We build recirculating chillers that hold wafer-tool parts at temperature. We need an interface circuit board unit, including the chiller's processor, for the electrical box.

1. Volume: 2,000 units a year.
2. Room: 160 mm wide, 185 mm high including any fitting movement, and 55 mm deep from the wall. This includes mated plugs but not cables. Mass: at most 600 g.
3. The flat wall carries four M4 shoulder screws, 50 mm apart across and 100 mm apart in height. Their shoulders are 5.5 mm across and 1.6 mm long, their heads 8.5 x 2.4 mm. An M3 tapped hole lies 30 mm left of the left pair, midway up.
4. A technician at the front must be able to exchange the unit with the shoulder screws left in place. Apart from plugs and the earth lead, only one screw may need undoing.
5. An earth lead attaches with an M4 screw.
6. Supply: 24 V DC, at most 2.5 A with everything on.
7. It drives four six-wire stepper valves, 12 V and 46 ohms a phase, with two phases of each on at once. It feeds six field contacts with 24 V, 0.5 A in total.
8. Valves, contacts and the serial line must be electrically isolated from the processor.
9. It must accept our crimped plugs. Two-row, 4.2 mm pitch: 2x3 for each valve, 2x2 for the pressure sensor, 2x6 for the contacts. Two-row, 3.81 mm pitch: 2x5 for power. Single-row, 2.5 mm pitch: three 5-way and one 6-way for thermistors, panel, level and flow. Valve and single-row cables leave to the left, into the duct.
10. Plugging forces: 100 N on the contact plug, 60 N on the power plug and each valve plug, 50 N on each single-row plug. Tall parts must survive a 20 N knock.
11. Dry cabinet air, 0 to 50 °C.

**Design reasoning**

**What the valves and the supply demand**

One valve phase draws 12 V / 46 ohms = 0.26 A. Four valves with two phases on draw 2.1 A at 12 V, or 25 W. The contact feed takes another 0.5 A at 24 V.

A linear regulator from 24 V to 12 V passes the same 2.1 A on its input. With the contacts and about 0.1 A for the logic, the unit would then draw 2.7 A, over the limit of 2.5 A, and the regulator would turn 25 W into heat. So the valve supply is a switching step-down converter with its own inductor. I budget 47 W for the whole unit, which is 1.96 A at 24 V, with about 11 W lost on the boards.

**Too many connectors for one edge**

Eight cables must leave to the left. Four valve headers, each 23.8 mm over their screw ears, take 95 mm. The single-row headers take 3 x 20.8 + 23.3 = 86 mm. End to end that is 181 mm in a space 185 mm high, before any gap for fingers or screws. One board therefore loses. Two 120 mm boards side by side need 240 mm of the 160 mm width.

I stack two boards of 120 x 145 x 1.6 mm. The lower one carries the processor and the single-row headers. The upper one carries the power supplies, valve drivers and isolated inputs. A 32-way connector joins them.

The stack stays open. A cover of 1.2 mm steel over the 132 x 166 mm face would add about 205 g to a 500 g unit and break the mass limit, and dry cabinet air does not call for one.

**Spacing the layers**

- **Between the boards: 12 mm.** The lower headers stand 9 mm high, and the screw heads under the valve headers hang down 2.4 mm. That makes 11.4 mm, so a 10 mm post would make them collide.
- **Under the processor board: 6 mm from the wall.** The shoulder-screw heads reach 1.6 + 2.4 = 4.0 mm, which leaves 2.0 mm. The longest lead ends stay 3.2 mm above the bracket.

The stacking connector's two housings stop 0.2 mm apart, so the posts set the spacing.

**Hanging it and locking it from the front**

The bracket is galvanised DX51D steel, 1.2 mm thick. The 1.6 mm shoulders rule out 2 mm sheet, and 1.5 mm would leave only 0.1 mm for coating and flatness. At 1.2 mm the gap is 0.4 mm.

Four keyholes have 9.5 mm eyes for the 8.5 mm heads and 5.8 mm slots for the 5.5 mm shoulders. The unit drops 8 mm onto the screws. One M3 screw then locks it, passing through a 6 mm hole in each board, which admits a 5.6 mm head.

The sheet lies flat on the wall, so an earth screw through it would hit the wall. A 17 mm flange along the top carries the M4 thread instead. A formed collar doubles the thread length from 1.2 to 2.4 mm.

**Plugging forces on a thin board**

The 100 N contact plug is the worst push. Take a 40 mm strip of board at 20 GPa. Held only by the corner posts, 135 mm apart, it would sag more than 10 mm. Two supports 33 mm apart, one just beyond each end of that header, bring this down to about 0.3 mm. The board then bends at about 48 MPa; FR4 breaks above 300 MPa. Each carries about 50 N, or 3 MPa, through the lower board and a standoff to the wall. The standoffs end flush with the bracket's back, so the wall takes the push.

These supports are nylon because the upper board simply rests on them, and metal there could short its tracks. A third stands at the left edge between two valve headers. The four corner posts are brass, since they take screws.

Each valve header has two 3 mm screws, so a 60 N push puts 30 N of shear on each. It acts 4.8 mm above the board, so it also pulls up to about 46 N on each, which the 3.2 mm thick nylon ears can hold: their threads shear at 1.5 MPa, against about 30 MPa for nylon. Each single-row header has two 2 mm pegs; 50 N on both is 8 MPa in shear. The pegs have 0.1 mm of play in their holes, so the soldered leads bend that far first.

**Keeping the processor isolated**

The logic gets its 5 V through a flyback transformer, and its signals cross through optocouplers. A band 2.5 mm wide without copper is to separate the two sides on every layer.

The transformer uses stock EE25 cores with 22 primary turns and 7 secondary turns of triple-insulated wire. Primary and secondary pins stand 15 mm apart, 12.6 mm between their wire wraps. The two middle legs are each ground 0.2 mm short. At a 1.8 A current limit the flux is μ0 x 22 x 1.8 / 0.0004 = 0.12 T, well below the 0.3 T I allow for ferrite. The windings and tapes build up 4.6 mm in 5.35 mm of room.

The switch is an insulated 200 V transistor on a small finned sink. Two solder pins hold the sink to the board, so a knock does not fall on the transistor's leads alone.

**Making the pieces at 2,000 a year**

- **Bracket:** turret-punched and bent once on a press brake, with no dedicated die. All holes stay clear of the bend.
- **Boards:** four-layer FR4, reflowed, then selectively soldered. Chip parts on the underside must keep clear of leaded joints.
- **Corner bushes and inductor case:** injection moulded, PA6 and glass-filled PBT, with 1° draft and even walls.
- **Heat sink:** sawn from extruded 6063, drilled, tapped and black anodised.
- **Windings:** wound on bought bobbins. Feet raise the bobbins' pin rails and leave bare pin for the wire ends.

Connectors, cores, bobbins, the common-mode choke, semiconductors, posts, standoffs and screws are bought.

**Order of assembly**

1. Wind the transformer and inductor, fit their cores and tape them. Set the inductor in its case. Pin the heat sink and screw the transistor to it.
2. Populate both boards. Screw the valve headers on from below before soldering them.
3. Screw four M2.5 spacers to the processor board.
4. Press seven standoffs into the bracket, lay the processor board on them, and screw in the posts and supports.
5. Plug on the interface board. Fit the inner screws, then the bushes and corner screws, all on spring washers.
6. Fit the plugs and tag the cables.

**Check against the brief**

- **Volume:** feasible, but the tooling is not costed. The heat sinks use only about 9 kg of profile a year, so one extrusion run would have to be stocked for years. Before release, a stock profile should be sought and the moulds quoted.
- **Room:** met. Width is 143 of 160 mm over the valve plugs. Height is 166 mm, or 174 mm with the hanging movement, which leaves 11 mm for the earth screw's head above the flange. Depth is 46.2 of 55 mm over the power plug.
- **Mass:** met, 500 of 600 g; the bracket is about 220 g of it.
- **Wall screws and exchange:** met, with one locking screw.
- **Earth lead:** met. Its screw lies parallel to the wall, so it is best fitted before the unit is hung.
- **Supply:** met by calculation, 1.96 A.
- **Valves and contacts:** the supply budget covers 0.26 A a phase and 0.5 A for the contacts. The drivers drop some of the 12 V, so the valves' torque is to be tested.
- **Isolation:** not shown yet for the valves, contacts or serial line. The copper and optocouplers aren't in the model; they must be laid out, then the withstand voltage tested.
- **Plugs and cable directions:** ways, pitches and directions match. The make and keying of the buyer's plugs must still be checked against the headers.
- **Plugging forces:** met by calculation for the contact and valve plugs. The single-row plugs are to be tested, because of the play at their headers' pegs, once the load on their solder is worked out. The power plug is to be tested too. It sits between a corner post and a support 77 mm apart, and the same strip estimate gives about 1.4 mm of sag at 60 N. A fourth support, 41 mm from that post, must be added to cut this to about 0.3 mm.
- **Knock:** to be tested. 20 N at the top of the sink pulls about 53 N on each pin. Their grip in the sink needs a sum, as do the leads of the transformer, choke and other tall parts.
- **0 to 50 °C:** to be tested. The valve regulator is the hot spot, estimated near 110 °C inside at full load.

One electrical fault stays open. If a valve's centre tap is shorted to a phase, the 12 V may sag to about 7 V until that coil's fuse trips. The valves must then be homed again. Each coil needs a faster cut-off, unless the buyer, still to be asked, can allow this.

design.py (build123d, millimetres) builds the pieces and their assembly, and ends with product, the parts list, where each made piece names the folder of its shop programs. Its other words: joins: how the copies of a body hold; cables: drawn only; order: each copy with the way it comes from, and how far; show: about six seconds of the product at work; stands: false if it is held, hung or bolted down; mounted: what a wall, door or bench holds; along: threaded on before the wire is fixed; part_of: the larger machine; in_place: wound, tied or threaded where it sits; yearly: how many are made in a year; spec: the ratings, loads, sizes and flows of such a product; harnesses: wires and cables with their ends, holds and runs, cut to length.

FILE: design.py
"""Thermo chiller interface board, stacked on its processor board and a steel bracket."""
from collections import namedtuple
from math import copysign

from build123d import *


# Boards; their front left corner stands over the origin
BOARD_W, BOARD_L, BOARD_T = 120, 145, 1.6
INSET, INNER_INSET = 5, 16.7
CORNERS = [(x, y) for y in (INSET, BOARD_L - INSET) for x in (INSET, BOARD_W - INSET)]
INNERS = [(x, y) for y in (INSET, BOARD_L - INSET) for x in (INNER_INSET, BOARD_W - INNER_INSET)]
SUPPORTS = [(BOARD_W - INSET, 82), (BOARD_W - INSET, 115), (INSET, 38.2)]  # they carry a push on the white headers down to the bracket
CORNER_HOLE, INNER_HOLE = 3.2, 2.7
LOCK_AT, ACCESS_HOLE = (INSET, BOARD_L / 2), 6  # the chiller's M3 locking screw is driven through both boards
NOTCH_XS, NOTCH_R, NOTCH_PITCH = (11.5, 41, 70, 108.5), 1.8, 3.8  # where the panel's tabs were routed off
STANDOFF_H, STANDOFF_D, STACK_GAP = 6, 4.2, 12
LOW = STANDOFF_H + BOARD_T  # top of the processor board
UNDER = LOW + STACK_GAP
TOP = UNDER + BOARD_T  # top of the interface board

# Bracket
SHEET, BEND_R, CORNER_CUT = 1.2, 1.2, 1.5
LEFT, RIGHT, FRONT, BACK, FLANGE_H = -5, 127, -8, 158, 17
COLLAR_THREAD, COLLAR_H = 4, 1.2  # ISO 261 M4
FLANGE_COLLAR = (INSET, 10)  # x, z
# Keyholes hang the unit, flange up, on the chiller's four shoulder screws, DIN 923 M4 x 1.6 (head 8.5 x 2.4, shoulder 5.5)
KEYHOLES = [(x, y) for y in (22.5, 122.5) for x in (35, 85)]
KEY_EYE, KEY_SLOT, KEY_DROP, LOCK_HOLE = 9.5, 5.8, 8, 3.6

# Bush and fasteners
BUSH_D, BUSH_H, BUSH_BORE, BUSH_FLOOR, DRAFT = 9.6, 5, 6.4, 2, 1
POST_AF, POST_THREAD_L, POST_UNDERCUT, SPACER_AF, WASHER_T = 5.5, 6, 0.75, 5, 0.5
WAVE_T, CURVED_T = 0.5, 0.4  # spring washers under the screw heads, pressed flat

# White connectors: Mini-Fit, two rows at 4.2; z = 0 is the header's mouth, the latch is at +x
PITCH, TAIL_ROWS, SHELL_W, SHELL_H, NOSE_L, PLUG_OUT = 4.2, 5.5, 9.6, 12.8, 9.6, 9.6
CONTACT, CONTACT_HOLE, UPRIGHT_HOLE, TAIL = 1.1, 1.8, 1.4, 3.2  # holes of the 5569 (right-angle) and 5566 (upright) patterns
LATCH_W, LATCH_X, LATCH_ROOT, CATCH_Z = 3.4, 6.2, 2.1, -3.4
VALVE_X, VALVE_YS, VALVE_MOUTH = 7.6, (123, 90.5, 55.3, 22), 13.9
EAR_HOLES, EAR_SPAN, EAR_W, EAR_H = [(-4.2, -8.7), (-4.2, 8.7)], 23.8, 5, 3.2
EAR_PILOT, EAR_SCREW_HOLE = 2.4, 3.2  # screwed from under the board, so that the tips stand out of the ears
SENSOR_AT, CONTACTS_AT = (112, 122.8), (112, 99)

# Black connectors, latched at both ends; z = 0 is the header's mouth
Port = namedtuple("Port", "ways pitch rows length width depth out cavity hole")
POWER = Port(5, 3.81, (-2.54, 2.54), 28.6, 13.6, 20, 5, (4.2, 3.1), 1.4)
FIVE_WAY = Port(5, 2.5, (0,), 20.8, 9, 16, 6.6, (3.4, 1.9), 1.1)
SIX_WAY = FIVE_WAY._replace(ways=6, length=23.3)
PORT_WALL, PORT_FLOOR, BLADE = 1, 3, 0.64
ARM_ROOT, ARM_T = -9.5, 1.7  # the latch arms taper from their roots
KEY_RIB, KEY_TOP = 1.2, -4  # a rib stops a reversed plug 1 short of the contacts
POWER_AT = (111.2, 27.6)
PORT_X, PORT_TAIL_X = -8.5, 9.5
PORT_PEG_X, PORT_PEG_INSET, PORT_PEG_D, PORT_PEG_HOLE = 4, 2.4, 2, 2.2  # pegs take the push of a plug
PORTS = [(FIVE_WAY, 119), (FIVE_WAY, 89.4), (SIX_WAY, 54.3), (FIVE_WAY, 23.3)]
STACK_AT, STACK_HOLE, STACK_PEG_HOLE = (84.3, 140.3), 0.7, 1.8
STACK_PINS = [((k // 2 - 7.5) * 1.27, (k % 2 * 2 + k // 2 % 2 - 1.5) * 1.905) for k in range(32)]
STACK_PEGS = [(-12.3, 0), (12.3, 0)]

# Wound parts on stock EE25 and EE19 cores and bobbins; the core lies along x, its legs stand upright
TAPE, CASE_FLOOR = 0.2, 1
Wound = namedtuple("Wound", "width depth half leg yoke flange base notches notch foot")
FLYBACK = Wound(25, 6, 9.5, 6, 3, (17.6, 18), (24, 18), (-3.3, 3.3), (2.4, 1.4), 0)
INDUCTOR = Wound(19, 5, 8, 4.6, 2.4, (13.8, 16.6), (18, 18), (-4.2, -1.8, 1.8, 4.2), (1.1, 3), CASE_FLOOR)
FLYBACK_AT, INDUCTOR_AT = Pos(64.5, 80.2, TOP), Pos(56.5, 18.2, TOP) * Rot(Z=90)
CORE_Z = CASE_FLOOR + TAPE
CORE_GAP, CORE_PLAY, TUBE_WALL = 0.4, 0.15, 1
BASE_T, FLANGE_T = 1.7, 1.2
RAIL_Z, RAIL_W, FOOT_W = 3, 3, 2.5  # feet hold the pin rails up, which leaves bare posts for the wire
GROOVE_X, GROOVE_W, WIRE_END, WRAP_D, WRAP_CLEAR = 4.2, 1.4, 1, 2.4, 0.4
LAYER, INDUCTOR_LAYER = 2.1, 3.2
PIN_D, PIN_TOP, PIN_HOLE = 1, 4.9, 1.3
WOUND_PINS = [(-2, -7.5), (2, -7.5), (2, 7.5), (-2, 7.5)]
CASE, CASE_H, CASE_WALL = (23.4, 24.4), 9, 1.4

# Common-mode choke; its bobbin lies along y
CHOKE_AT, CHOKE_AXIS, CHOKE_D, CHOKE_HUB, CHOKE_LEG = (84.5, 16.3), 12, 14, 6, 3
CHOKE_FLANGES, CHOKE_FLANGE_T = (-6.4, -3.9, -1.4, 0.4, 2.9, 5.4, 7.2), 0.8
CHOKE_COIL_D, CHOKE_WIRE = 12.2, 0.5
CHOKE_PINS, LEAD_D, LEAD_HOLE = [(5, 6.5), (-5, 6.5), (5, -6.5), (-5, -6.5)], 0.7, 1

# Heat sink, switch and leaded parts
SINK_AT, SINK_W, SINK_H = (70.2, 59.3), 14.6, 21  # the middle of the face that takes the transistor
SINK_WEB, SINK_BACK, SINK_CHEEK, FIN, FINS = 3, 5.5, 5.3, 1.4, 6
SINK_PINS, SINK_PIN_D, SINK_PIN_L, SINK_PIN_IN = [(-5.5, 1.5), (5.5, 1.5)], 1.5, 8, 4.5
TAB_HOLE_Z, TAB_T, SWITCH_HOLE = 16.5, 2.7, 1.2  # TO-220F
SWITCH_PINS = [(x, -2.8) for x in (-2.54, 0, 2.54)]
TWO_LEADS = [(-2.54, 0), (2.54, 0)]
FUSE_AT, SNUBBER_AT = Pos(97.8, 31.2, TOP) * Rot(Z=80), Pos(67, 49.7, TOP)
UPRIGHTS = [Pos(x, y, TOP) * Rot(Z=turn) for x, y, turn in (
    (10.3, 133.6, 90), (26.2, 138.8, 90), (11.5, 79.7, 90), (21.3, 73.6, 0),
    (9.2, 110.4, 90), (13.6, 110.4, 90), (9.2, 43.8, 90), (13.6, 43.8, 90))]
BULK_ATS, BULK_D, FILM_AT, FILM = [(80.3, 47.2), (77.2, 34.2)], 12.5, (90.3, 32.8), (6.6, 11.5)
STAKING_AT, LABEL_AT, LABEL, FLYBACK_LABEL = (86, 41), (115.8, 63), (4.8, 26), (21, 4.4)

# Harness tails
GREY_D, SLEEVE_D, BLUE_BUNDLE, POWER_BUNDLE = 3.6, 4.2, 3.5, 5.7
SENSOR_TIE = Pos(73, 126, TOP + 27) * Rot(Z=7) * Rot(Y=-5)
CONTACT_TIE = Pos(71, 89, TOP + 24) * Rot(Z=-4) * Rot(Y=-5) * Rot(X=-22)
POWER_TIE = Pos(144, 22.5, TOP + 33) * Rot(Z=-28) * Rot(X=90)


def slab(width, depth, z0, z1, at=((0, 0),), mode=Mode.ADD):
    with Locations(*[(x, y, (z0 + z1) / 2) for x, y in at]):
        Box(width, depth, z1 - z0, mode=mode)


def rod(d, z0, z1, at=((0, 0),), mode=Mode.ADD):
    with Locations(*[(x, y, (z0 + z1) / 2) for x, y in at]):
        Cylinder(d / 2, z1 - z0, mode=mode)


def row(count, pitch):
    return [(k - (count - 1) / 2) * pitch for k in range(count)]


def placed(place, points):
    """A part's points in the board's plan."""
    place = place if isinstance(place, Location) else Pos(*place)
    return [tuple((place * Pos(*point)).position)[:2] for point in points]


def two_rows(ways, apart):
    return [(x, y) for x in row(2, apart) for y in row(ways, PITCH)]


def port_pins(port):
    return [(x, y) for x in port.rows for y in row(port.ways, port.pitch)]


def valve_tails(y):
    return placed((VALVE_X + TAIL_ROWS / 2, y), two_rows(3, TAIL_ROWS))


def port_tails(port, y):
    return placed((PORT_TAIL_X, y), port_pins(port))


def peg_ys(port):
    return row(2, port.length - 2 * PORT_PEG_INSET)


EAR_SCREWS = [point for y in VALVE_YS for point in placed((VALVE_X, y), EAR_HOLES)]
PORT_PEGS = [(PORT_PEG_X, y + dy) for port, y in PORTS for dy in peg_ys(port)]
VALVE_SHELL = Pos(-VALVE_MOUTH, 0, SHELL_W / 2) * Rot(Y=-90)


def make_bracket():
    with BuildPart() as bracket:
        with BuildSketch(Plane.YZ.offset(LEFT)) as section:
            Polygon((FRONT, 0), (BACK, 0), (BACK, FLANGE_H), (BACK - SHEET, FLANGE_H), (BACK - SHEET, SHEET), (FRONT, SHEET), align=None)
            fillet(section.vertices().sort_by_distance((BACK, 0))[0], BEND_R + SHEET)
            fillet(section.vertices().sort_by_distance((BACK - SHEET, SHEET))[0], BEND_R)
        extrude(amount=RIGHT - LEFT)
        chamfer(bracket.edges().filter_by(Axis.Z).group_by(Axis.Y)[0] + bracket.edges().filter_by(Axis.Y).group_by(Axis.Z)[-1], CORNER_CUT)
        with Locations(Pos(FLANGE_COLLAR[0], BACK, FLANGE_COLLAR[1]) * Rot(X=90)):
            rod(COLLAR_THREAD + SHEET, SHEET, SHEET + COLLAR_H)
            rod(COLLAR_THREAD, 0, SHEET + COLLAR_H, mode=Mode.SUBTRACT)
        rod(STANDOFF_D, 0, SHEET, CORNERS + SUPPORTS, Mode.SUBTRACT)
        rod(LOCK_HOLE, 0, SHEET, [LOCK_AT], Mode.SUBTRACT)
        rod(KEY_EYE, 0, SHEET, placed((0, -KEY_DROP), KEYHOLES), Mode.SUBTRACT)
        with BuildSketch():
            with Locations(*placed((0, -KEY_DROP / 2), KEYHOLES)):
                SlotCenterToCenter(KEY_DROP, KEY_SLOT, rotation=90)
        extrude(amount=SHEET, mode=Mode.SUBTRACT)
    return bracket.part


def bare_board(holes):
    holes = holes + [(CORNER_HOLE, CORNERS), (INNER_HOLE, INNERS), (ACCESS_HOLE, [LOCK_AT]),
                     (STACK_HOLE, placed(STACK_AT, STACK_PINS)), (STACK_PEG_HOLE, placed(STACK_AT, STACK_PEGS))]
    with BuildPart() as board:
        with BuildSketch():
            Rectangle(BOARD_W, BOARD_L, align=Align.MIN)
            with Locations(*[(x + dx, BOARD_L) for x in NOTCH_XS for dx in row(2, NOTCH_PITCH)]):
                Circle(NOTCH_R, mode=Mode.SUBTRACT)
            for d, points in holes:
                with Locations(*points):
                    Circle(d / 2, mode=Mode.SUBTRACT)
        extrude(amount=BOARD_T)
    return board.part


def make_interface_board():
    return bare_board([
        (EAR_SCREW_HOLE, EAR_SCREWS),
        *[(CONTACT_HOLE, valve_tails(y)) for y in VALVE_YS],
        (UPRIGHT_HOLE, placed(SENSOR_AT, two_rows(2, TAIL_ROWS)) + placed(CONTACTS_AT, two_rows(6, TAIL_ROWS))),
        (CONTACT_HOLE, placed(SINK_AT, SINK_PINS)),
        (POWER.hole, placed(POWER_AT, port_pins(POWER))),
        (PIN_HOLE, placed(FLYBACK_AT, WOUND_PINS) + placed(INDUCTOR_AT, WOUND_PINS)),
        (SWITCH_HOLE, placed(SINK_AT, SWITCH_PINS)),
        (LEAD_HOLE, placed(CHOKE_AT, CHOKE_PINS)),
        *[(LEAD_HOLE, placed(at, TWO_LEADS)) for at in (FUSE_AT, SNUBBER_AT, *UPRIGHTS)]])


def make_processor_board():
    return bare_board([(CORNER_HOLE, SUPPORTS), (PORT_PEG_HOLE, PORT_PEGS), *[(port.hole, port_tails(port, y)) for port, y in PORTS]])


def make_bush():
    with BuildPart() as bush:
        with BuildSketch():
            Circle(BUSH_D / 2)
        extrude(amount=BUSH_H, taper=DRAFT)
        fillet(bush.edges().sort_by(Axis.Z)[-1], 0.6)
        with BuildSketch(Plane.XY.offset(BUSH_H)):
            Circle(BUSH_BORE / 2)
        extrude(amount=BUSH_FLOOR - BUSH_H, taper=DRAFT, mode=Mode.SUBTRACT)
        rod(CORNER_HOLE, 0, BUSH_FLOOR, mode=Mode.SUBTRACT)
    return bush.part


def make_heat_sink():
    fin_pitch = (SINK_W - FIN) / (FINS - 1)
    with BuildPart() as sink:
        with BuildSketch() as profile:
            with Locations((0, (SINK_BACK - SINK_CHEEK) / 2)):
                Rectangle(SINK_W, SINK_BACK + SINK_CHEEK)
            Rectangle(SINK_W - 2 * FIN, SINK_CHEEK, align=(Align.CENTER, Align.MAX), mode=Mode.SUBTRACT)
            with Locations(*[(x, SINK_BACK) for x in row(FINS - 1, fin_pitch)]):
                Rectangle(fin_pitch - FIN, 2 * (SINK_BACK - SINK_WEB), mode=Mode.SUBTRACT)
            fillet(profile.vertices(), 0.4)
        extrude(amount=SINK_H)
        with Locations(Pos(0, 0, TAB_HOLE_Z) * Rot(X=-90)):
            rod(3, 0, SINK_BACK, mode=Mode.SUBTRACT)  # M3
        rod(SINK_PIN_D, 0, SINK_PIN_IN, SINK_PINS, Mode.SUBTRACT)
    return sink.part


def make_core_tape(size):
    with BuildPart() as tape:
        with BuildSketch(Plane.XZ):
            with Locations((0, CORE_Z + size.half)):
                RectangleRounded(size.width + 2 * TAPE, 2 * (size.half + TAPE), 0.4 + TAPE)
                RectangleRounded(size.width, 2 * size.half, 0.4, mode=Mode.SUBTRACT)
        extrude(amount=size.depth / 2, both=True)
    return tape.part


def winding_span(size):
    """The heights of the bobbin's two inner faces."""
    return CORE_Z + size.yoke + BASE_T, CORE_Z + 2 * size.half - size.yoke - 2 * CORE_PLAY - FLANGE_T


def tube_outline(size, build, mode=Mode.ADD):
    out = CORE_PLAY + TUBE_WALL + build
    RectangleRounded(size.leg + 2 * out, size.depth + 2 * out, TUBE_WALL + build, mode=mode)


def make_layer(size, start, build, pins=()):
    """A winding or a wrap of tape; a winding's ends run down the bobbin's grooves and twice round its pins."""
    low, high = winding_span(size)
    with BuildPart() as layer:
        with BuildSketch(Plane.XY.offset(low)):
            tube_outline(size, start + build)
            tube_outline(size, start, Mode.SUBTRACT)
        extrude(amount=high - low)
        for x, y in pins:
            groove, leaves = copysign(GROOVE_X, x), copysign(size.depth / 2 + TUBE_WALL + start + WIRE_END, y)
            slab(WIRE_END, WIRE_END, RAIL_Z, low, [(groove, leaves)])
            slab(WIRE_END, abs(y - leaves) + WIRE_END, RAIL_Z - WIRE_END, RAIL_Z, [(groove, (y + leaves) / 2)])
            slab(abs(groove - x), WIRE_END, RAIL_Z - WIRE_END, RAIL_Z, [((groove + x) / 2, y)])
            rod(WRAP_D, size.foot + WRAP_CLEAR, RAIL_Z, [(x, y)])
            rod(PIN_D, 0, RAIL_Z, [(x, y)], Mode.SUBTRACT)
    return layer.part


def make_inductor_case():
    with BuildPart() as case:
        with BuildSketch(Plane.XY.offset(CASE_H)):
            RectangleRounded(*CASE, 2)
        extrude(amount=-CASE_H, taper=DRAFT)
        with BuildSketch(Plane.XY.offset(CASE_H)):
            RectangleRounded(CASE[0] - 2 * CASE_WALL, CASE[1] - 2 * CASE_WALL, 0.8)
        extrude(amount=CASE_FLOOR - CASE_H, taper=DRAFT, mode=Mode.SUBTRACT)
        fillet(case.faces().filter_by(Axis.Z).sort_by(Axis.Z)[1].edges(), 0.4)
        rod(PIN_HOLE, 0, CASE_FLOOR, WOUND_PINS, Mode.SUBTRACT)
    return case.part


def make_round(d, height, bore=0):
    with BuildPart() as piece:
        rod(d, 0, height)
        if bore:
            rod(bore, 0, height, mode=Mode.SUBTRACT)
    return piece.part


# Bought parts
def make_screw(d, length):  # ISO 7045
    head_d, head_h = {2.5: (5, 2.1), 3: (5.6, 2.4)}[d]
    with BuildPart() as screw:
        rod(head_d, 0, head_h)
        fillet(screw.edges().sort_by(Axis.Z)[-1], head_h / 2)
        with BuildSketch(Plane.XY.offset(head_h)):
            Rectangle(d, d / 4)
            Rectangle(d / 4, d)
        extrude(amount=-0.6 * head_h, mode=Mode.SUBTRACT)
        rod(d, -length, 0)
    return screw.part


def make_hexagon(flats, thread, stud=0):
    with BuildPart() as hexagon:
        rod(1.18 * flats, 0, STACK_GAP)
        chamfer(hexagon.edges().filter_by(GeomType.CIRCLE), 0.08 * flats)
        with BuildSketch():
            RegularPolygon(flats / 2, 6, major_radius=False, rotation=30)
        extrude(amount=STACK_GAP, mode=Mode.INTERSECT)
        rod(thread, STACK_GAP - (stud or STACK_GAP), STACK_GAP, mode=Mode.SUBTRACT)
        if stud:
            rod(thread - 0.65, -POST_UNDERCUT, 0)
            rod(thread, -stud, -POST_UNDERCUT)
    return hexagon.part


def make_ear_screw():
    with BuildPart() as screw:
        add(make_screw(3, 6))
        chamfer(screw.edges().sort_by(Axis.Z)[0], 0.4)
        rod(1.4, -6, -5.7, mode=Mode.SUBTRACT)  # the cupped end of a rolled thread
    return screw.part


def make_core(size):
    with BuildPart() as core:
        slab(size.width, size.depth, 0, size.half)
        slab(size.width - 2 * size.yoke, size.depth, size.yoke, size.half, mode=Mode.SUBTRACT)
        slab(size.leg, size.depth, size.yoke, size.half - CORE_GAP / 2)  # ground short for the air gap
        fillet(core.edges().filter_by(Axis.Y).group_by(Axis.Z)[0], 0.4)
    return core.part


def make_bobbin(size):
    low, high = winding_span(size)
    rails = [y for _, y in WOUND_PINS[1:3]]
    groove = size.base[1] - size.depth - 2 * TUBE_WALL - 4 * CORE_PLAY
    with BuildPart() as bobbin:
        with BuildSketch(Plane.XY.offset(low)):
            tube_outline(size, 0)
        extrude(amount=high - low)
        slab(*size.base, low - BASE_T, low)
        slab(size.width - size.flange[0], size.depth + 4 * CORE_PLAY, low - BASE_T, low, [(x, 0) for x in row(2, size.width)], Mode.SUBTRACT)
        slab(*size.flange, high, high + FLANGE_T)
        slab(size.notch[0], 2 * size.notch[1], high, high + FLANGE_T, [(x, y) for x in size.notches for y in row(2, size.flange[1])], Mode.SUBTRACT)
        slab(size.base[0], RAIL_W, RAIL_Z, low - BASE_T, [(0, y) for y in rails])
        slab(FOOT_W, RAIL_W, size.foot, RAIL_Z, [(x, y) for x in row(2, size.base[0] - FOOT_W) for y in rails])
        slab(GROOVE_W, groove, RAIL_Z, low, [(x, y) for x in row(2, 2 * GROOVE_X) for y in row(2, size.base[1])], Mode.SUBTRACT)
        rod(PIN_D, RAIL_Z, PIN_TOP, WOUND_PINS, Mode.SUBTRACT)
        with BuildSketch(Plane.XY.offset(high + FLANGE_T)):
            Rectangle(size.leg + 2 * CORE_PLAY, size.depth + 2 * CORE_PLAY)
        with BuildSketch(Plane.XY.offset(low - BASE_T)):
            Rectangle(size.leg + 4 * CORE_PLAY, size.depth + 4 * CORE_PLAY)
        loft(mode=Mode.SUBTRACT)
    return bobbin.part


def white_shell(ways):
    with BuildPart() as shell:
        slab(SHELL_W, SHELL_W + (ways - 2) * PITCH, -SHELL_H, 0)
        slab(3.8, 3.8, -NOSE_L - 0.2, 0, two_rows(ways, PITCH), Mode.SUBTRACT)
        with BuildSketch(Plane.XZ):  # the ramp that the latch rides over
            Polygon((SHELL_W / 2, -0.6), (SHELL_W / 2, CATCH_Z), (LATCH_X - 0.2, CATCH_Z), (LATCH_X - 0.2, CATCH_Z + 0.6), align=None)
        extrude(amount=LATCH_W / 2, both=True)
    return shell.part


def make_upright_header(ways):
    with BuildPart() as header:
        add(white_shell(ways))
        slab(CONTACT, CONTACT, -SHELL_H, -3, two_rows(ways, PITCH))
        rod(CONTACT, -SHELL_H - TAIL, -SHELL_H, two_rows(ways, TAIL_ROWS))
    return header.part


def make_valve_pin(tier):
    x, z = tier * TAIL_ROWS, SHELL_W / 2 + row(2, PITCH)[tier]
    reach = x + VALVE_MOUTH - 3
    with BuildPart() as pin:
        slab(CONTACT, CONTACT, -TAIL, z + CONTACT / 2, [(x, 0)])
        slab(reach, CONTACT, z - CONTACT / 2, z + CONTACT / 2, [(x - reach / 2, 0)])
        fillet(pin.edges().filter_by(Axis.Y).group_by(Axis.X)[-1].sort_by(Axis.Z)[-1], 1.5)
    return pin.part


def make_valve_header():
    with BuildPart() as header:
        slab(6.2, EAR_W, 0, EAR_H, [(x, copysign((EAR_SPAN - EAR_W) / 2, y)) for x, y in EAR_HOLES])
        rod(EAR_PILOT, 0, EAR_H, EAR_HOLES, Mode.SUBTRACT)
        add(VALVE_SHELL * white_shell(3))
        with GridLocations(0, PITCH, 1, 3):
            add([make_valve_pin(0), make_valve_pin(1)], mode=Mode.SUBTRACT)
    return header.part


def make_white_plug(ways):
    cavities, length = two_rows(ways, PITCH), SHELL_W + (ways - 2) * PITCH
    with BuildPart() as plug:
        slab(SHELL_W, length, 0, PLUG_OUT)
        slab(1.4, length / 2 - PITCH, PLUG_OUT - 1, PLUG_OUT, [(SHELL_W / 2, y) for y in row(2, length / 2 + PITCH)])  # grip ribs
        slab(3.6, 3.6, -NOSE_L, 0, cavities)
        slab(3.5, 3.5, 2, PLUG_OUT, cavities, Mode.SUBTRACT)
        slab(CONTACT, CONTACT, -NOSE_L, 2, cavities, Mode.SUBTRACT)
        slab(3, LATCH_W, LATCH_ROOT - 0.5, LATCH_ROOT + 0.5, [(LATCH_X - 0.5, 0)])
        with BuildSketch(Plane.XZ):  # latch: hook below its root, thumb tail above
            with Locations((LATCH_X, CATCH_Z - 0.1)):
                Polygon((0, 0), (-1, 0), (-1, -0.6), (0, -2.5), (1, -2.5), (1, 11.3), (0, 11.3), align=None)
        extrude(amount=LATCH_W / 2, both=True)
    return plug.part


def make_black_header(port, angled=False):
    with BuildPart() as header:
        slab(port.width, port.length, -port.depth, 0)
        slab(port.width - 2 * PORT_WALL, port.length - 2 * PORT_WALL, PORT_FLOOR - port.depth, 0, mode=Mode.SUBTRACT)
        slab(4.4, port.length, -5, -2.4, mode=Mode.SUBTRACT)  # latch windows
        slab(KEY_RIB, KEY_RIB, PORT_FLOOR - port.depth, KEY_TOP, [((port.width - KEY_RIB) / 2 - PORT_WALL, port.pitch / 2)])
        end = PORT_X - PORT_TAIL_X - BLADE / 2 if angled else -port.depth - TAIL
        slab(BLADE, BLADE, end, -5, port_pins(port))
        if angled:
            drop = port.width / 2 + TAIL
            slab(drop, BLADE, end, end + BLADE, [(-drop / 2, y) for _, y in port_pins(port)])
            with Locations(Pos(-port.width / 2, 0, PORT_X - PORT_PEG_X) * Rot(Y=-90)):
                rod(PORT_PEG_D, 0, TAIL, [(0, y) for y in peg_ys(port)])
    return header.part


def make_black_plug(port):
    width, nose, end = port.width - 2 * PORT_WALL - 0.2, PORT_FLOOR - port.depth, port.length / 2
    with BuildPart() as plug:
        slab(width, port.length, 0, port.out)
        slab(width - 2, 8, 0, port.out, [(0, -end), (0, end)], Mode.SUBTRACT)
        slab(width, port.length - 8, nose, 0)
        slab(2 * KEY_RIB + 0.2, KEY_RIB + 0.4, nose, KEY_TOP + 0.3, [(width / 2, port.pitch / 2)], Mode.SUBTRACT)
        with BuildSketch(Plane.YZ):  # latch arms: root at the nose, barb, thumb pad
            with Locations((end - PORT_WALL - 0.2, 0)):
                Polygon((-3, nose), (0, nose), (0, -4.8), (0.8, -2.5), (0, -2.5), (0, 0.5), (1.2, 0.5), (3, 2.4),
                        (3, port.out - 0.8), (1.8, port.out - 0.8), (1.8, 3), (-1, 1.6), (-ARM_T, ARM_ROOT), (-3, ARM_ROOT), align=None)
            mirror(about=Plane.YZ)
        extrude(amount=2, both=True)
        with BuildSketch(Plane.XY.offset(-3)) as cavities:
            with Locations(*port_pins(port)):
                Rectangle(*port.cavity)
            chamfer(cavities.vertices(), port.cavity[1] / 6)
        extrude(amount=port.out + 3, mode=Mode.SUBTRACT)
        slab(BLADE, BLADE, nose, 0, port_pins(port), Mode.SUBTRACT)
    return plug.part


def make_stack_socket():
    with BuildPart() as socket:
        slab(27, 7, 0, 7)
        slab(22, 3, 2.5, 7, mode=Mode.SUBTRACT)
        rod(1.6, -2, 0, STACK_PEGS)
        slab(0.4, 0.3, -2.6, 0, STACK_PINS)
    return socket.part


def make_stack_plug():
    with BuildPart() as plug:
        slab(27, 7, 7.2, STACK_GAP)
        slab(21.8, 3, 3, 7.2)
        rod(1.6, STACK_GAP, STACK_GAP + 2, STACK_PEGS)
    return plug.part


def make_stack_tails():
    with BuildPart() as tails:
        slab(0.4, 0.3, STACK_GAP, STACK_GAP + 2.6, STACK_PINS)
    return tails.part


def make_choke_core():
    with BuildPart() as core:
        slab(CHOKE_LEG, 21, 1.5, CHOKE_AXIS + CHOKE_LEG / 2)
        slab(CHOKE_LEG, 16, 1.5 + CHOKE_LEG, CHOKE_AXIS - CHOKE_LEG / 2, mode=Mode.SUBTRACT)
        slab(14.6, 19, 0, 3)
        rod(LEAD_D, -TAIL, 0, CHOKE_PINS)
    return core.part


def make_choke_bobbin():
    with BuildPart() as bobbin:
        rod(CHOKE_HUB, -8, 8)
        for z in CHOKE_FLANGES:
            rod(CHOKE_D, z - CHOKE_FLANGE_T / 2, z + CHOKE_FLANGE_T / 2)
        with BuildSketch(Plane.XY.offset(-8)):  # the gear that spins it on the closed core for winding
            Circle(5)
            with PolarLocations(5, 12):
                Rectangle(2, 1.3)
        extrude(amount=1.2)
        slab(CHOKE_LEG, CHOKE_LEG, -8, 8, mode=Mode.SUBTRACT)
        for z in CHOKE_FLANGES[1::3]:  # where the wire crosses to the next section
            slab(1.2, 3, z - 0.5, z + 0.5, [(-2, -CHOKE_D / 2)], Mode.SUBTRACT)
    return bobbin.part


def make_choke_coils():
    with BuildPart() as coils:
        for k in (0, 1, 3, 4):
            low, high = CHOKE_FLANGES[k] + CHOKE_FLANGE_T / 2, CHOKE_FLANGES[k + 1] - CHOKE_FLANGE_T / 2
            rod(CHOKE_COIL_D, low, high)
            with Locations(*[(0, 0, (low + high) / 2 + z) for z in row(3, (high - low) / 3)]):  # the outer turns
                Torus(CHOKE_COIL_D / 2, CHOKE_WIRE / 2)
        rod(CHOKE_HUB, -8, 8, mode=Mode.SUBTRACT)
    return coils.part


def make_switch():  # TO-220F, its back on y = 0
    with BuildPart() as switch:
        slab(10, TAB_T, 4, TAB_HOLE_Z + 3.2, [(0, -TAB_T / 2)])
        slab(10, 4.5, 4, 12.8, [(0, -2.25)])
        slab(0.7, 0.5, -TAIL, 4, SWITCH_PINS)
        with Locations(Pos(0, 0, TAB_HOLE_Z) * Rot(X=90)):
            rod(3.2, 0, TAB_T, mode=Mode.SUBTRACT)
    return switch.part


def make_disc(d, thickness):
    with BuildPart() as disc:
        with Locations(Pos(0, 0, 2 + d / 2) * Rot(X=90)):
            Cylinder(d / 2, thickness)
        fillet(disc.edges().filter_by(GeomType.CIRCLE), 0.45 * thickness)
        rod(LEAD_D, -TAIL, d / 2, TWO_LEADS)
    return disc.part


def make_upright_resistor():
    (body_x, _), (lead_x, _) = TWO_LEADS
    with BuildPart() as resistor:
        rod(3.8, 0.5, 10.5, TWO_LEADS[:1])
        fillet(resistor.edges().filter_by(GeomType.CIRCLE), 1.2)
        with BuildLine():
            FilletPolyline((body_x, 0, -TAIL), (body_x, 0, 13), (lead_x, 0, 13), (lead_x, 0, -TAIL), radius=2)
        with BuildSketch(Plane((body_x, 0, -TAIL))):
            Circle(LEAD_D / 2)
        sweep()
    return resistor.part


def make_staking():
    with BuildPart() as staking:
        rod(11, 0, 5, [STAKING_AT])
        fillet(staking.edges().sort_by(Axis.Z)[-1], 3)
        rod(BULK_D + 0.3, 0, 5, BULK_ATS, Mode.SUBTRACT)
        slab(FILM[0] + 0.3, FILM[1] + 0.3, 0, 5, [FILM_AT], Mode.SUBTRACT)
    return staking.part


def make_label(size):
    with BuildPart() as label:
        slab(*size, 0, 0.1)
    return label.part


def make_marker_tie(bundle):
    r = bundle / 2
    with BuildPart() as tie:
        slab(4.4, 3.6, r / 2, r + 3, [(0, -r - 1.8)])
        fillet(tie.edges(), 0.6)
        slab(19, 0.6, r + 2, r + 10, [(0, -r - 0.3)])
        with BuildSketch(Plane.YZ):
            Circle(r + 0.9)
            Circle(r, mode=Mode.SUBTRACT)
        extrude(amount=1.25, both=True)
    return tie.part


if __name__ == "__main__":
    corner_screw, inner_screw = make_screw(3, 8), make_screw(2.5, 6)
    valves = [Pos(VALVE_X, y, TOP) for y in VALVE_YS]
    ports = [Pos(PORT_X, y, LOW + port.width / 2) * Rot(Y=-90) for port, y in PORTS]
    sensor, contacts, power = Pos(*SENSOR_AT, TOP + SHELL_H), Pos(*CONTACTS_AT, TOP + SHELL_H), Pos(*POWER_AT, TOP + POWER.depth)
    on_tab = Pos(*SINK_AT, TOP) * Pos(0, -TAB_T, TAB_HOLE_Z) * Rot(X=90)
    choke_axis = Pos(*CHOKE_AT, TOP + CHOKE_AXIS) * Rot(X=-90)
    standoff, post, spacer = make_round(STANDOFF_D, STANDOFF_H, 3), make_hexagon(POST_AF, 3, POST_THREAD_L), make_hexagon(SPACER_AF, 2.5)
    bush, washer, ear_screw, pin = make_bush(), make_round(6, WASHER_T, INNER_HOLE), make_ear_screw(), make_round(PIN_D, TAIL + PIN_TOP)
    wave, curved, sink_pin = make_round(6, WAVE_T, INNER_HOLE), make_round(6, CURVED_T, CORNER_HOLE), make_round(SINK_PIN_D, SINK_PIN_L)
    valve_header, short_pin, long_pin, resistor = make_valve_header(), make_valve_pin(0), make_valve_pin(1), make_upright_resistor()
    five_way, five_way_plug = make_black_header(FIVE_WAY, angled=True), make_black_plug(FIVE_WAY)

    def core_pair(at, size):
        core = make_core(size)
        return [at * Pos(Z=CORE_Z) * core, at * Pos(Z=CORE_Z + 2 * size.half) * Rot(X=180) * core]

    assembly = Compound(children=[
        make_bracket(),  # Bracket-1
        *[Pos(x, y) * standoff for x, y in CORNERS + SUPPORTS],  # Standoff
        Pos(Z=STANDOFF_H) * make_processor_board(),  # Processor board-1
        *[ports[k] * five_way for k in (0, 1, 3)],  # Five-way header
        ports[2] * make_black_header(SIX_WAY, angled=True),  # Six-way header-1
        *[ports[k] * five_way_plug for k in (1, 3)],  # Five-way plug
        Pos(*STACK_AT, LOW) * make_stack_socket(),  # Stack socket-1
        *[Pos(x, y, LOW) * post for x, y in CORNERS],  # Post
        *[Pos(x, y, LOW) * post for x, y in SUPPORTS],  # Board support
        *[Pos(x, y, LOW) * spacer for x, y in INNERS],  # Spacer
        *[Pos(x, y, z) * wave for z in (STANDOFF_H - WAVE_T, TOP + WASHER_T) for x, y in INNERS],  # Wave washer
        *[Pos(x, y, STANDOFF_H - WAVE_T) * Rot(X=180) * inner_screw for x, y in INNERS],  # Lower screw
        Pos(Z=UNDER) * make_interface_board(),  # Interface board-1
        Pos(*STACK_AT, LOW) * make_stack_plug(),  # Stack plug-1
        Pos(*STACK_AT, LOW) * make_stack_tails(),  # Stack plug tails-1
        *[Pos(x, y, TOP) * bush for x, y in CORNERS],  # Bush
        *[at * curved for at in (*[Pos(x, y, TOP + BUSH_FLOOR) for x, y in CORNERS], on_tab)],  # Curved washer
        *[Pos(x, y, TOP + BUSH_FLOOR + CURVED_T) * corner_screw for x, y in CORNERS],  # Corner screw
        *[Pos(x, y, TOP) * washer for x, y in INNERS],  # Washer
        *[Pos(x, y, TOP + WASHER_T + WAVE_T) * inner_screw for x, y in INNERS],  # Inner screw
        *[at * valve_header for at in valves],  # Valve header
        *[at * Pos(Y=y) * short_pin for at in valves for y in row(3, PITCH)],  # Short header pin
        *[at * Pos(Y=y) * long_pin for at in valves for y in row(3, PITCH)],  # Long header pin
        *[Pos(x, y, UNDER) * Rot(X=180) * ear_screw for x, y in EAR_SCREWS],  # Header screw
        valves[0] * VALVE_SHELL * make_white_plug(3),  # Valve plug-1
        sensor * make_upright_header(2),  # Sensor header-1
        sensor * make_white_plug(2),  # Sensor plug-1
        contacts * make_upright_header(6),  # Input header-1
        contacts * make_white_plug(6),  # Input plug-1
        power * make_black_header(POWER),  # Power header-1
        power * make_black_plug(POWER),  # Power plug-1
        FLYBACK_AT * make_bobbin(FLYBACK),  # Transformer bobbin-1
        FLYBACK_AT * make_layer(FLYBACK, 0, LAYER, WOUND_PINS[:2]),  # Primary winding-1
        FLYBACK_AT * make_layer(FLYBACK, LAYER, TAPE),  # Barrier tape-1
        FLYBACK_AT * make_layer(FLYBACK, LAYER + TAPE, LAYER, WOUND_PINS[2:]),  # Secondary winding-1
        FLYBACK_AT * make_layer(FLYBACK, 2 * LAYER + TAPE, TAPE),  # Outer tape-1
        *core_pair(FLYBACK_AT, FLYBACK),  # Transformer core
        FLYBACK_AT * make_core_tape(FLYBACK),  # Transformer tape-1
        FLYBACK_AT * Pos(Z=CORE_Z + 2 * FLYBACK.half + TAPE) * make_label(FLYBACK_LABEL),  # Transformer label-1
        *[FLYBACK_AT * Pos(x, y, -TAIL) * pin for x, y in WOUND_PINS],  # Transformer pin
        INDUCTOR_AT * make_inductor_case(),  # Inductor case-1
        INDUCTOR_AT * make_bobbin(INDUCTOR),  # Inductor bobbin-1
        INDUCTOR_AT * make_layer(INDUCTOR, 0, INDUCTOR_LAYER, WOUND_PINS),  # Inductor winding-1
        *core_pair(INDUCTOR_AT, INDUCTOR),  # Inductor core
        INDUCTOR_AT * make_core_tape(INDUCTOR),  # Inductor tape-1
        *[INDUCTOR_AT * Pos(x, y, -TAIL) * pin for x, y in WOUND_PINS],  # Inductor pin
        Pos(*CHOKE_AT, TOP) * make_choke_core(),  # Choke core-1
        choke_axis * make_choke_bobbin(),  # Choke bobbin-1
        choke_axis * make_choke_coils(),  # Choke coils-1
        Pos(*SINK_AT, TOP) * make_heat_sink(),  # Heat sink-1
        *[Pos(x, y, TOP + SINK_PIN_IN - SINK_PIN_L) * sink_pin for x, y in placed(SINK_AT, SINK_PINS)],  # Sink pin
        Pos(*SINK_AT, TOP) * make_switch(),  # Power transistor-1
        on_tab * Pos(Z=CURVED_T) * corner_screw,  # Sink screw-1
        FUSE_AT * make_disc(11, 4),  # Resettable fuse-1
        SNUBBER_AT * make_disc(11, 2.6),  # Snubber capacitor-1
        *[at * resistor for at in UPRIGHTS],  # Base resistor
        Pos(Z=TOP) * make_staking(),  # Staking-1
        Pos(*LABEL_AT, TOP) * make_label(LABEL),  # Label-1
        SENSOR_TIE * make_marker_tie(SLEEVE_D),  # Sensor tag-1
        CONTACT_TIE * make_marker_tie(BLUE_BUNDLE),  # Input tag-1
        POWER_TIE * make_marker_tie(POWER_BUNDLE),  # Power tag-1
    ])


def copies(name, last, first=1):
    return [f"{name}-{k}" for k in range(first, last + 1)]


def made(material, finish, *names):
    return {name: {"folder": name.lower().replace(" ", "_"), "material": material, "finish": finish} for name in names}


def bought(name, material, finish, grams, **more):
    return {"bought": name, "material": material, "finish": finish, "grams": grams, **more}


def thread(d, pitch, z0, z1, male=False):
    return {"male": male, "d": d, "pitch": pitch, "from": [0, 0, z0], "to": [0, 0, z1]}


def put(*names, way=(0, 0, 1), travel=30):
    return {"put": list(names), "from": way, "travel": travel}


def wind(name):
    return {"put": [name], "in_place": "wound"}


def plug_end(name, by, at, height, cavities, pins):
    """Wires leave an upright plug of the interface board from the cavities of the pins named."""
    points = {str(pin): [*placed(at, cavities)[pin - 1], TOP + height] for pin in pins}
    middle = [sum(values) / len(values) for values in zip(*points.values())]
    return {"on": f"{name} header-1", "drawn": f"{name} plug-1", "by": by, "at": middle, "out": [0, 0, 1], "row": [0, 1, 0], "pins": points}


def tag_hold(name, place):
    return {"by": name, "at": place.position, "along": place.x_axis.direction}


WHITE, BLACK, YELLOW = "#ece5d3 plastic", "#202124 plastic", "#e3d23a plastic"
VALVE_HEADER, CHOKE = "Mini-Fit header 2x3, right-angle, with flanges, 9 A", "common-mode choke 2 x 1 mH 3 A"
FLYBACK_BOBBIN, INDUCTOR_BOBBIN = [f"upright bobbin for {core} cores, with feet and 4 pins, V0" for core in ("EE25", "EE19")]
STACK_PLUG = "stacking connector plug, 32 ways, 1.27 pitch"
UPPER, LOWER = "Interface board-1", "Processor board-1"
LOWER_PARTS = [*copies("Five-way header", 3), "Six-way header-1", "Stack socket-1"]
LEADED = ["Sensor header-1", "Input header-1", "Power header-1", "Resettable fuse-1", "Snubber capacitor-1", *copies("Base resistor", 8)]
SHORT_PINS, LONG_PINS = copies("Short header pin", 12), copies("Long header pin", 12)
FLYBACK_PINS, INDUCTOR_PINS = copies("Transformer pin", 4), copies("Inductor pin", 4)
SENSOR_CORES = (("SENSOR", "1", "white"), ("GND", "2", "black"), ("SENSOR_5V", "4", "red"))
POST_THREADS = [thread(3, 0.5, -POST_UNDERCUT, -POST_THREAD_L, male=True), thread(3, 0.5, STACK_GAP, STACK_GAP - POST_THREAD_L)]
FLOW_AT = Vector(PORT_X - FIVE_WAY.out, PORTS[3][1], LOW + FIVE_WAY.width / 2)

product = {
    "name": "Thermo chiller interface board",
    "yearly": 2000,
    "part_of": "thermo chiller",
    "stands": False,
    "mounted": ["Bracket-1"],
    "pieces": {
        **made("galvanised steel DX51D", "zinc steel", "Bracket"),
        **made("FR4", "green", "Interface board", "Processor board"),
        **made("PA6", "#e4e0bc plastic", "Bush"),
        **made("aluminium 6063-T6", "black anodised", "Heat sink"),
        **made("PBT-GF30 V0", BLACK, "Inductor case"),
        **made("copper winding", "copper", "Primary winding", "Secondary winding", "Inductor winding"),
        **made("insulation winding", YELLOW, "Barrier tape", "Outer tape", "Transformer tape", "Inductor tape"),
        "Transformer core": bought("ferrite core half EE25, MnZn power grade, middle leg 0.2 short", "ferrite", "dark grey", 4.4),
        "Inductor core": bought("ferrite core half EE19, MnZn power grade, middle leg 0.2 short", "ferrite", "dark grey", 2.3),
        "Transformer bobbin": bought(FLYBACK_BOBBIN, "bakelite", BLACK, 2.2),
        "Transformer pin": bought(FLYBACK_BOBBIN, "phosphor bronze", "tin", 0.06),
        "Inductor bobbin": bought(INDUCTOR_BOBBIN, "bakelite", BLACK, 1.4),
        "Inductor pin": bought(INDUCTOR_BOBBIN, "phosphor bronze", "tin", 0.06),
        "Standoff": {"bought": "STANDOFF M3x6"},
        "Post": bought("male-female hexagon standoff M3 x 12 + 6, 5.5 across flats, brass", "brass", "brass", 2.7, threads=POST_THREADS),
        "Board support": bought("male-female hexagon standoff M3 x 12 + 6, 5.5 across flats, nylon", "PA66", WHITE, 0.4, threads=POST_THREADS),
        "Spacer": bought("hexagon standoff M2.5 x 12, female-female, 5 across flats, brass", "brass", "brass", 1.8,
                         threads=[thread(2.5, 0.45, z, STACK_GAP / 2) for z in (0, STACK_GAP)]),
        "Corner screw": {"bought": "ISO7045 M3x8"},
        "Sink screw": {"bought": "ISO7045 M3x8", "finish": "copper"},
        "Inner screw": {"bought": "ISO7045 M2.5x6", "finish": "brass"},
        "Lower screw": {"bought": "ISO7045 M2.5x6", "finish": "brass"},
        "Washer": {"bought": "ISO7089 M2.5", "finish": "brass"},
        "Wave washer": {"bought": "DIN137 M2.5", "finish": "brass"},
        "Curved washer": bought("curved spring washer 3.2 x 6 x 0.4, spring steel", "spring steel", "zinc steel", 0.06),
        "Sink pin": bought("knurled solder pin 1.5 x 8, tinned brass", "brass", "tin", 0.12),
        "Header screw": bought("pan head thread-forming screw 3 x 6 for plastics, blunt end", "zinc steel", "zinc steel", 0.6,
                               threads=[thread(3, -1.06, 0, -6, male=True)]),
        "Valve header": bought(VALVE_HEADER, "PA66", WHITE, 1.5),
        "Short header pin": bought(VALVE_HEADER, "brass", "tin", 0.17),
        "Long header pin": bought(VALVE_HEADER, "brass", "tin", 0.27),
        "Valve plug": bought("Mini-Fit plug housing 2x3", "PA66", WHITE, 1.6),
        "Sensor header": bought("Mini-Fit header 2x2, upright, 9 A", "PA66", WHITE, 1.3),
        "Sensor plug": bought("Mini-Fit plug 2x2 with crimp contacts", "PA66", WHITE, 1.5),
        "Input header": bought("Mini-Fit header 2x6, upright, 9 A", "PA66", WHITE, 3.6),
        "Input plug": bought("Mini-Fit plug 2x6 with crimp contacts", "PA66", WHITE, 3.4),
        "Power header": bought("Dynamic D-3100D header 2x5, 3.81 pitch, upright, keyed, 12 A", "PBT-GF30", BLACK, 5),
        "Power plug": bought("Dynamic D-3100D plug 2x5, 3.81 pitch, keyed, with crimp contacts", "PBT", BLACK, 5),
        "Five-way header": bought("latching header 1x5, 2.5 pitch, right-angle, keyed, 5 A", "PBT-GF30", BLACK, 2.2),
        "Six-way header": bought("latching header 1x6, 2.5 pitch, right-angle, keyed, 5 A", "PBT-GF30", BLACK, 2.5),
        "Five-way plug": bought("latching plug 1x5, 2.5 pitch, keyed, with crimp contacts", "PBT", BLACK, 2.3),
        "Stack socket": bought("stacking connector socket, 32 ways, 1.27 pitch", "PA66", BLACK, 2),
        "Stack plug": bought(STACK_PLUG, "PA66", BLACK, 1.8),
        "Stack plug tails": bought(STACK_PLUG, "brass", "tin", 0.1),
        "Choke core": bought(CHOKE, "ferrite", "dark grey", 3.5),
        "Choke bobbin": bought(CHOKE, "PBT", "white plastic", 1.5),
        "Choke coils": bought(CHOKE, "copper", "copper", 3.5),
        "Power transistor": bought("N-channel MOSFET IRFI630G, 200 V 5.9 A, insulated TO-220F", "epoxy", BLACK, 2),
        "Resettable fuse": bought("radial PTC resettable fuse 3 A 30 V", "epoxy", "#d9a52a plastic", 0.8),
        "Snubber capacitor": bought("ceramic disc capacitor 470 pF 1 kV", "ceramic", "#1c6fc0 plastic", 0.6),
        "Base resistor": bought("metal oxide resistor 330 ohm 1 W, formed upright", "ceramic", "#a9bdd6 plastic", 0.5),
        "Staking": bought("neutral-cure silicone adhesive", "silicone", "#cfcd9c rubber", 0.2),
        "Label": bought("self-adhesive polyester label 26 x 4.8", "PET", "white plastic", 0.02),
        "Transformer label": bought("self-adhesive polyester label 21 x 4.4", "PET", "#ece6bc plastic", 0.01),
        **{name: bought("marker cable tie 2.5 x 100, flag 19 x 8, nylon", "PA66", "#dfe0d6 plastic", 0.3, flexible=True)
           for name in ("Sensor tag", "Input tag", "Power tag")},
    },
    "joins": [
        *[[name, "Bracket-1", "press"] for name in copies("Standoff", 7)],  # clinched: the sheet flows into a groove under the head
        *[[name, LOWER, "solder"] for name in LOWER_PARTS],
        *[[name, UPPER, "solder"] for name in (*LEADED, *SHORT_PINS, *LONG_PINS, *FLYBACK_PINS, *INDUCTOR_PINS,
                                              *copies("Sink pin", 2), "Stack plug tails-1", "Power transistor-1")],
        ["Choke core-1", UPPER, "solder"],
        *[[name, "Heat sink-1", "press"] for name in copies("Sink pin", 2)],
        *[[name, f"{winding} winding-1", "solder"] for name, winding in zip(FLYBACK_PINS + INDUCTOR_PINS, ["Primary"] * 2 + ["Secondary"] * 2 + ["Inductor"] * 4)],
        ["Primary winding-1", "Transformer bobbin-1", "glue"], ["Barrier tape-1", "Primary winding-1", "glue"],
        ["Secondary winding-1", "Barrier tape-1", "glue"], ["Outer tape-1", "Secondary winding-1", "glue"],
        ["Inductor winding-1", "Inductor bobbin-1", "glue"], ["Inductor case-1", "Inductor bobbin-1", "glue"],
        *[[f"{part} core-1", f"{part} {other}", "glue"] for part in ("Transformer", "Inductor") for other in ("bobbin-1", "core-2", "tape-1")],
        ["Staking-1", UPPER, "glue"], ["Label-1", UPPER, "glue"], ["Transformer label-1", "Transformer tape-1", "glue"],
        *[[f"{name} plug-1", f"{name} header-1", "snap"] for name in ("Valve", "Sensor", "Input", "Power")],
        ["Five-way plug-1", "Five-way header-2", "snap"], ["Five-way plug-2", "Five-way header-3", "snap"],
    ],
    "order": [
        {"group": "transformer", "steps": [
            {"put": ["Transformer bobbin-1", *FLYBACK_PINS]},
            wind("Primary winding-1"), wind("Barrier tape-1"), wind("Secondary winding-1"), wind("Outer tape-1"),
            put("Transformer core-1", way=(0, 0, -1)), put("Transformer core-2"), wind("Transformer tape-1"), put("Transformer label-1")]},
        {"group": "inductor", "steps": [
            {"put": ["Inductor bobbin-1", *INDUCTOR_PINS]}, wind("Inductor winding-1"),
            put("Inductor core-1", way=(0, 0, -1)), put("Inductor core-2"), wind("Inductor tape-1"), put("Inductor case-1", way=(0, 0, -1))]},
        {"group": "sink", "steps": [
            {"put": ["Heat sink-1"]}, put(*copies("Sink pin", 2), way=(0, 0, -1)),
            *[put(name, way=(0, -1, 0)) for name in ("Power transistor-1", "Curved washer-5", "Sink screw-1")]]},
        {"group": "interface", "steps": [
            {"put": [UPPER]}, *[put(f"Valve header-{k // 3 + 1}", *SHORT_PINS[k:k + 3], *LONG_PINS[k:k + 3]) for k in range(0, 12, 3)],
            put(*copies("Header screw", 8), way=(0, 0, -1)),
            put("@transformer"), put("@inductor"), put("@sink"), put("Choke core-1", "Choke bobbin-1", "Choke coils-1"), put(*LEADED),
            put("Stack plug-1", "Stack plug tails-1", way=(0, 0, -1)), put("Staking-1", "Label-1")]},  # the silicone is dispensed wet and cures in place
        {"group": "processor", "steps": [
            {"put": [LOWER]}, put(*LOWER_PARTS), put(*copies("Spacer", 4)),
            put(*copies("Wave washer", 4), way=(0, 0, -1)), put(*copies("Lower screw", 4), way=(0, 0, -1))]},
        {"put": ["Bracket-1"]}, put(*copies("Standoff", 7), way=(0, 0, -1)), put("@processor"),
        put(*copies("Post", 4), *copies("Board support", 3)), put("@interface"),
        put(*copies("Washer", 4)), put(*copies("Wave washer", 8, 5)), put(*copies("Inner screw", 4)),
        put(*copies("Bush", 4)), put(*copies("Curved washer", 4)), put(*copies("Corner screw", 4)),
        put(*copies("Five-way plug", 2), "Valve plug-1", way=(-1, 0, 0)), put("Sensor plug-1", "Input plug-1", "Power plug-1"),
        {"put": ["Sensor tag-1", "Input tag-1", "Power tag-1"], "in_place": "tied"},
    ],
    "harnesses": [
        {"name": "Power",
         "ends": {"plug": plug_end("Power", "Mini-Fit 2x5", POWER_AT, POWER.depth + POWER.out, port_pins(POWER), (4, 5)),
                  "supply": {"by": "open", "at": [155, 8, TOP + 30], "out": [-0.3, 1, 0]}},
         "holds": {"tag": tag_hold("Power tag-1", POWER_TIE)},
         "runs": [["plug", 45, [122, 28.5, TOP + 37], "tag", 20, "supply"]],
         "wires": [["24V_IN", "plug.5", "supply.1", "AWG16 brown", 2], ["0V_IN", "plug.4", "supply.2", "AWG16 blue", 2]]},
        {"name": "Sensor",
         "ends": {"plug": plug_end("Sensor", "Mini-Fit 2x2", SENSOR_AT, SHELL_H + PLUG_OUT, two_rows(2, PITCH), (1, 2, 4)),
                  "jacket": {"by": "strip", "at": [94.5, 127.2, TOP + 29], "along": [-1, 0, -0.1]},
                  "transducer": {"by": "open", "at": [29, 123.8, TOP + 22.5], "out": [1, -0.2, 0]}},
         "holds": {"tag": tag_hold("Sensor tag-1", SENSOR_TIE)},
         "runs": [["plug", 23, "jacket"], {"via": ["jacket", 22, "tag"], "cover": "shrink"}, ["tag", 45, [48, 121.8, TOP + 24], "transducer"]],
         "wires": [[net, f"plug.{pin}", f"jacket.{pin}", f"AWG24 {colour}", 0.02] for net, pin, colour in SENSOR_CORES],
         "cables": [{"kind": "3x0.2 grey cable", "d": GREY_D, "from": "jacket", "to": "transducer",
                     "cores": [[net, pin, pin, colour, 0.02] for net, pin, colour in SENSOR_CORES]}]},
        {"name": "Contact",
         "ends": {"plug": plug_end("Input", "Mini-Fit 2x6", CONTACTS_AT, SHELL_H + PLUG_OUT, two_rows(6, PITCH), (1, 2)),
                  "switch": {"by": "open", "at": [41, 92.4, TOP + 22], "out": [1, -0.15, 0]}},
         "holds": {"tag": tag_hold("Input tag-1", CONTACT_TIE)},
         "runs": [["plug", 45, [94, 87.3, TOP + 29], "tag", 31, "switch"]],
         "wires": [["FIELD_24V", "plug.1", "switch.1", "AWG20 blue", 0.01], ["X2", "plug.2", "switch.2", "AWG20 blue", 0.01]]},
        {"name": "Flow switch",
         "ends": {"plug": {"on": "Five-way header-3", "drawn": "Five-way plug-2", "by": "JST XA 5", "at": FLOW_AT, "out": [-1, 0, 0], "row": [0, 1, 0]},
                  "signal": {"by": "open", "at": FLOW_AT + (4.5, 0, 9), "out": [-1, -0.2, 0]},
                  "return": {"by": "open", "at": FLOW_AT + (-5.5, -11.5, -3), "out": [0, 1, 0]}},
         "runs": [["plug", 19, "signal"], ["plug", 16, "return"]],
         "wires": [["FLOW", "plug.4", "signal.1", "AWG24 red", 0.01], ["GND", "plug.2", "return.1", "AWG24 black", 0.01]]},
    ],
    "show": [{"light": False, "seconds": 1}, {"light": True, "seconds": 2}, {"light": False, "seconds": 0.5}, {"light": True, "seconds": 2.5}],
    # Watts are drawn from the supply at full load, about 11 of them lost on the boards; loads are plugging forces and a knock
    "spec": {"volts": 24, "watts": 47, "range_c": [0, 50], "grams": 500, "mates": [["Bracket-1", "M4"]],
             "loads": [{"on": "Input plug-1", "newtons": 100, "way": [0, 0, -1]}, {"on": "Power plug-1", "newtons": 60, "way": [0, 0, -1]},
                       {"on": "Valve plug-1", "newtons": 60, "way": [1, 0, 0]}, {"on": "Five-way plug-2", "newtons": 50, "way": [1, 0, 0]},
                       {"on": "Heat sink-1", "newtons": 20, "way": [0, -1, 0]}]},
}
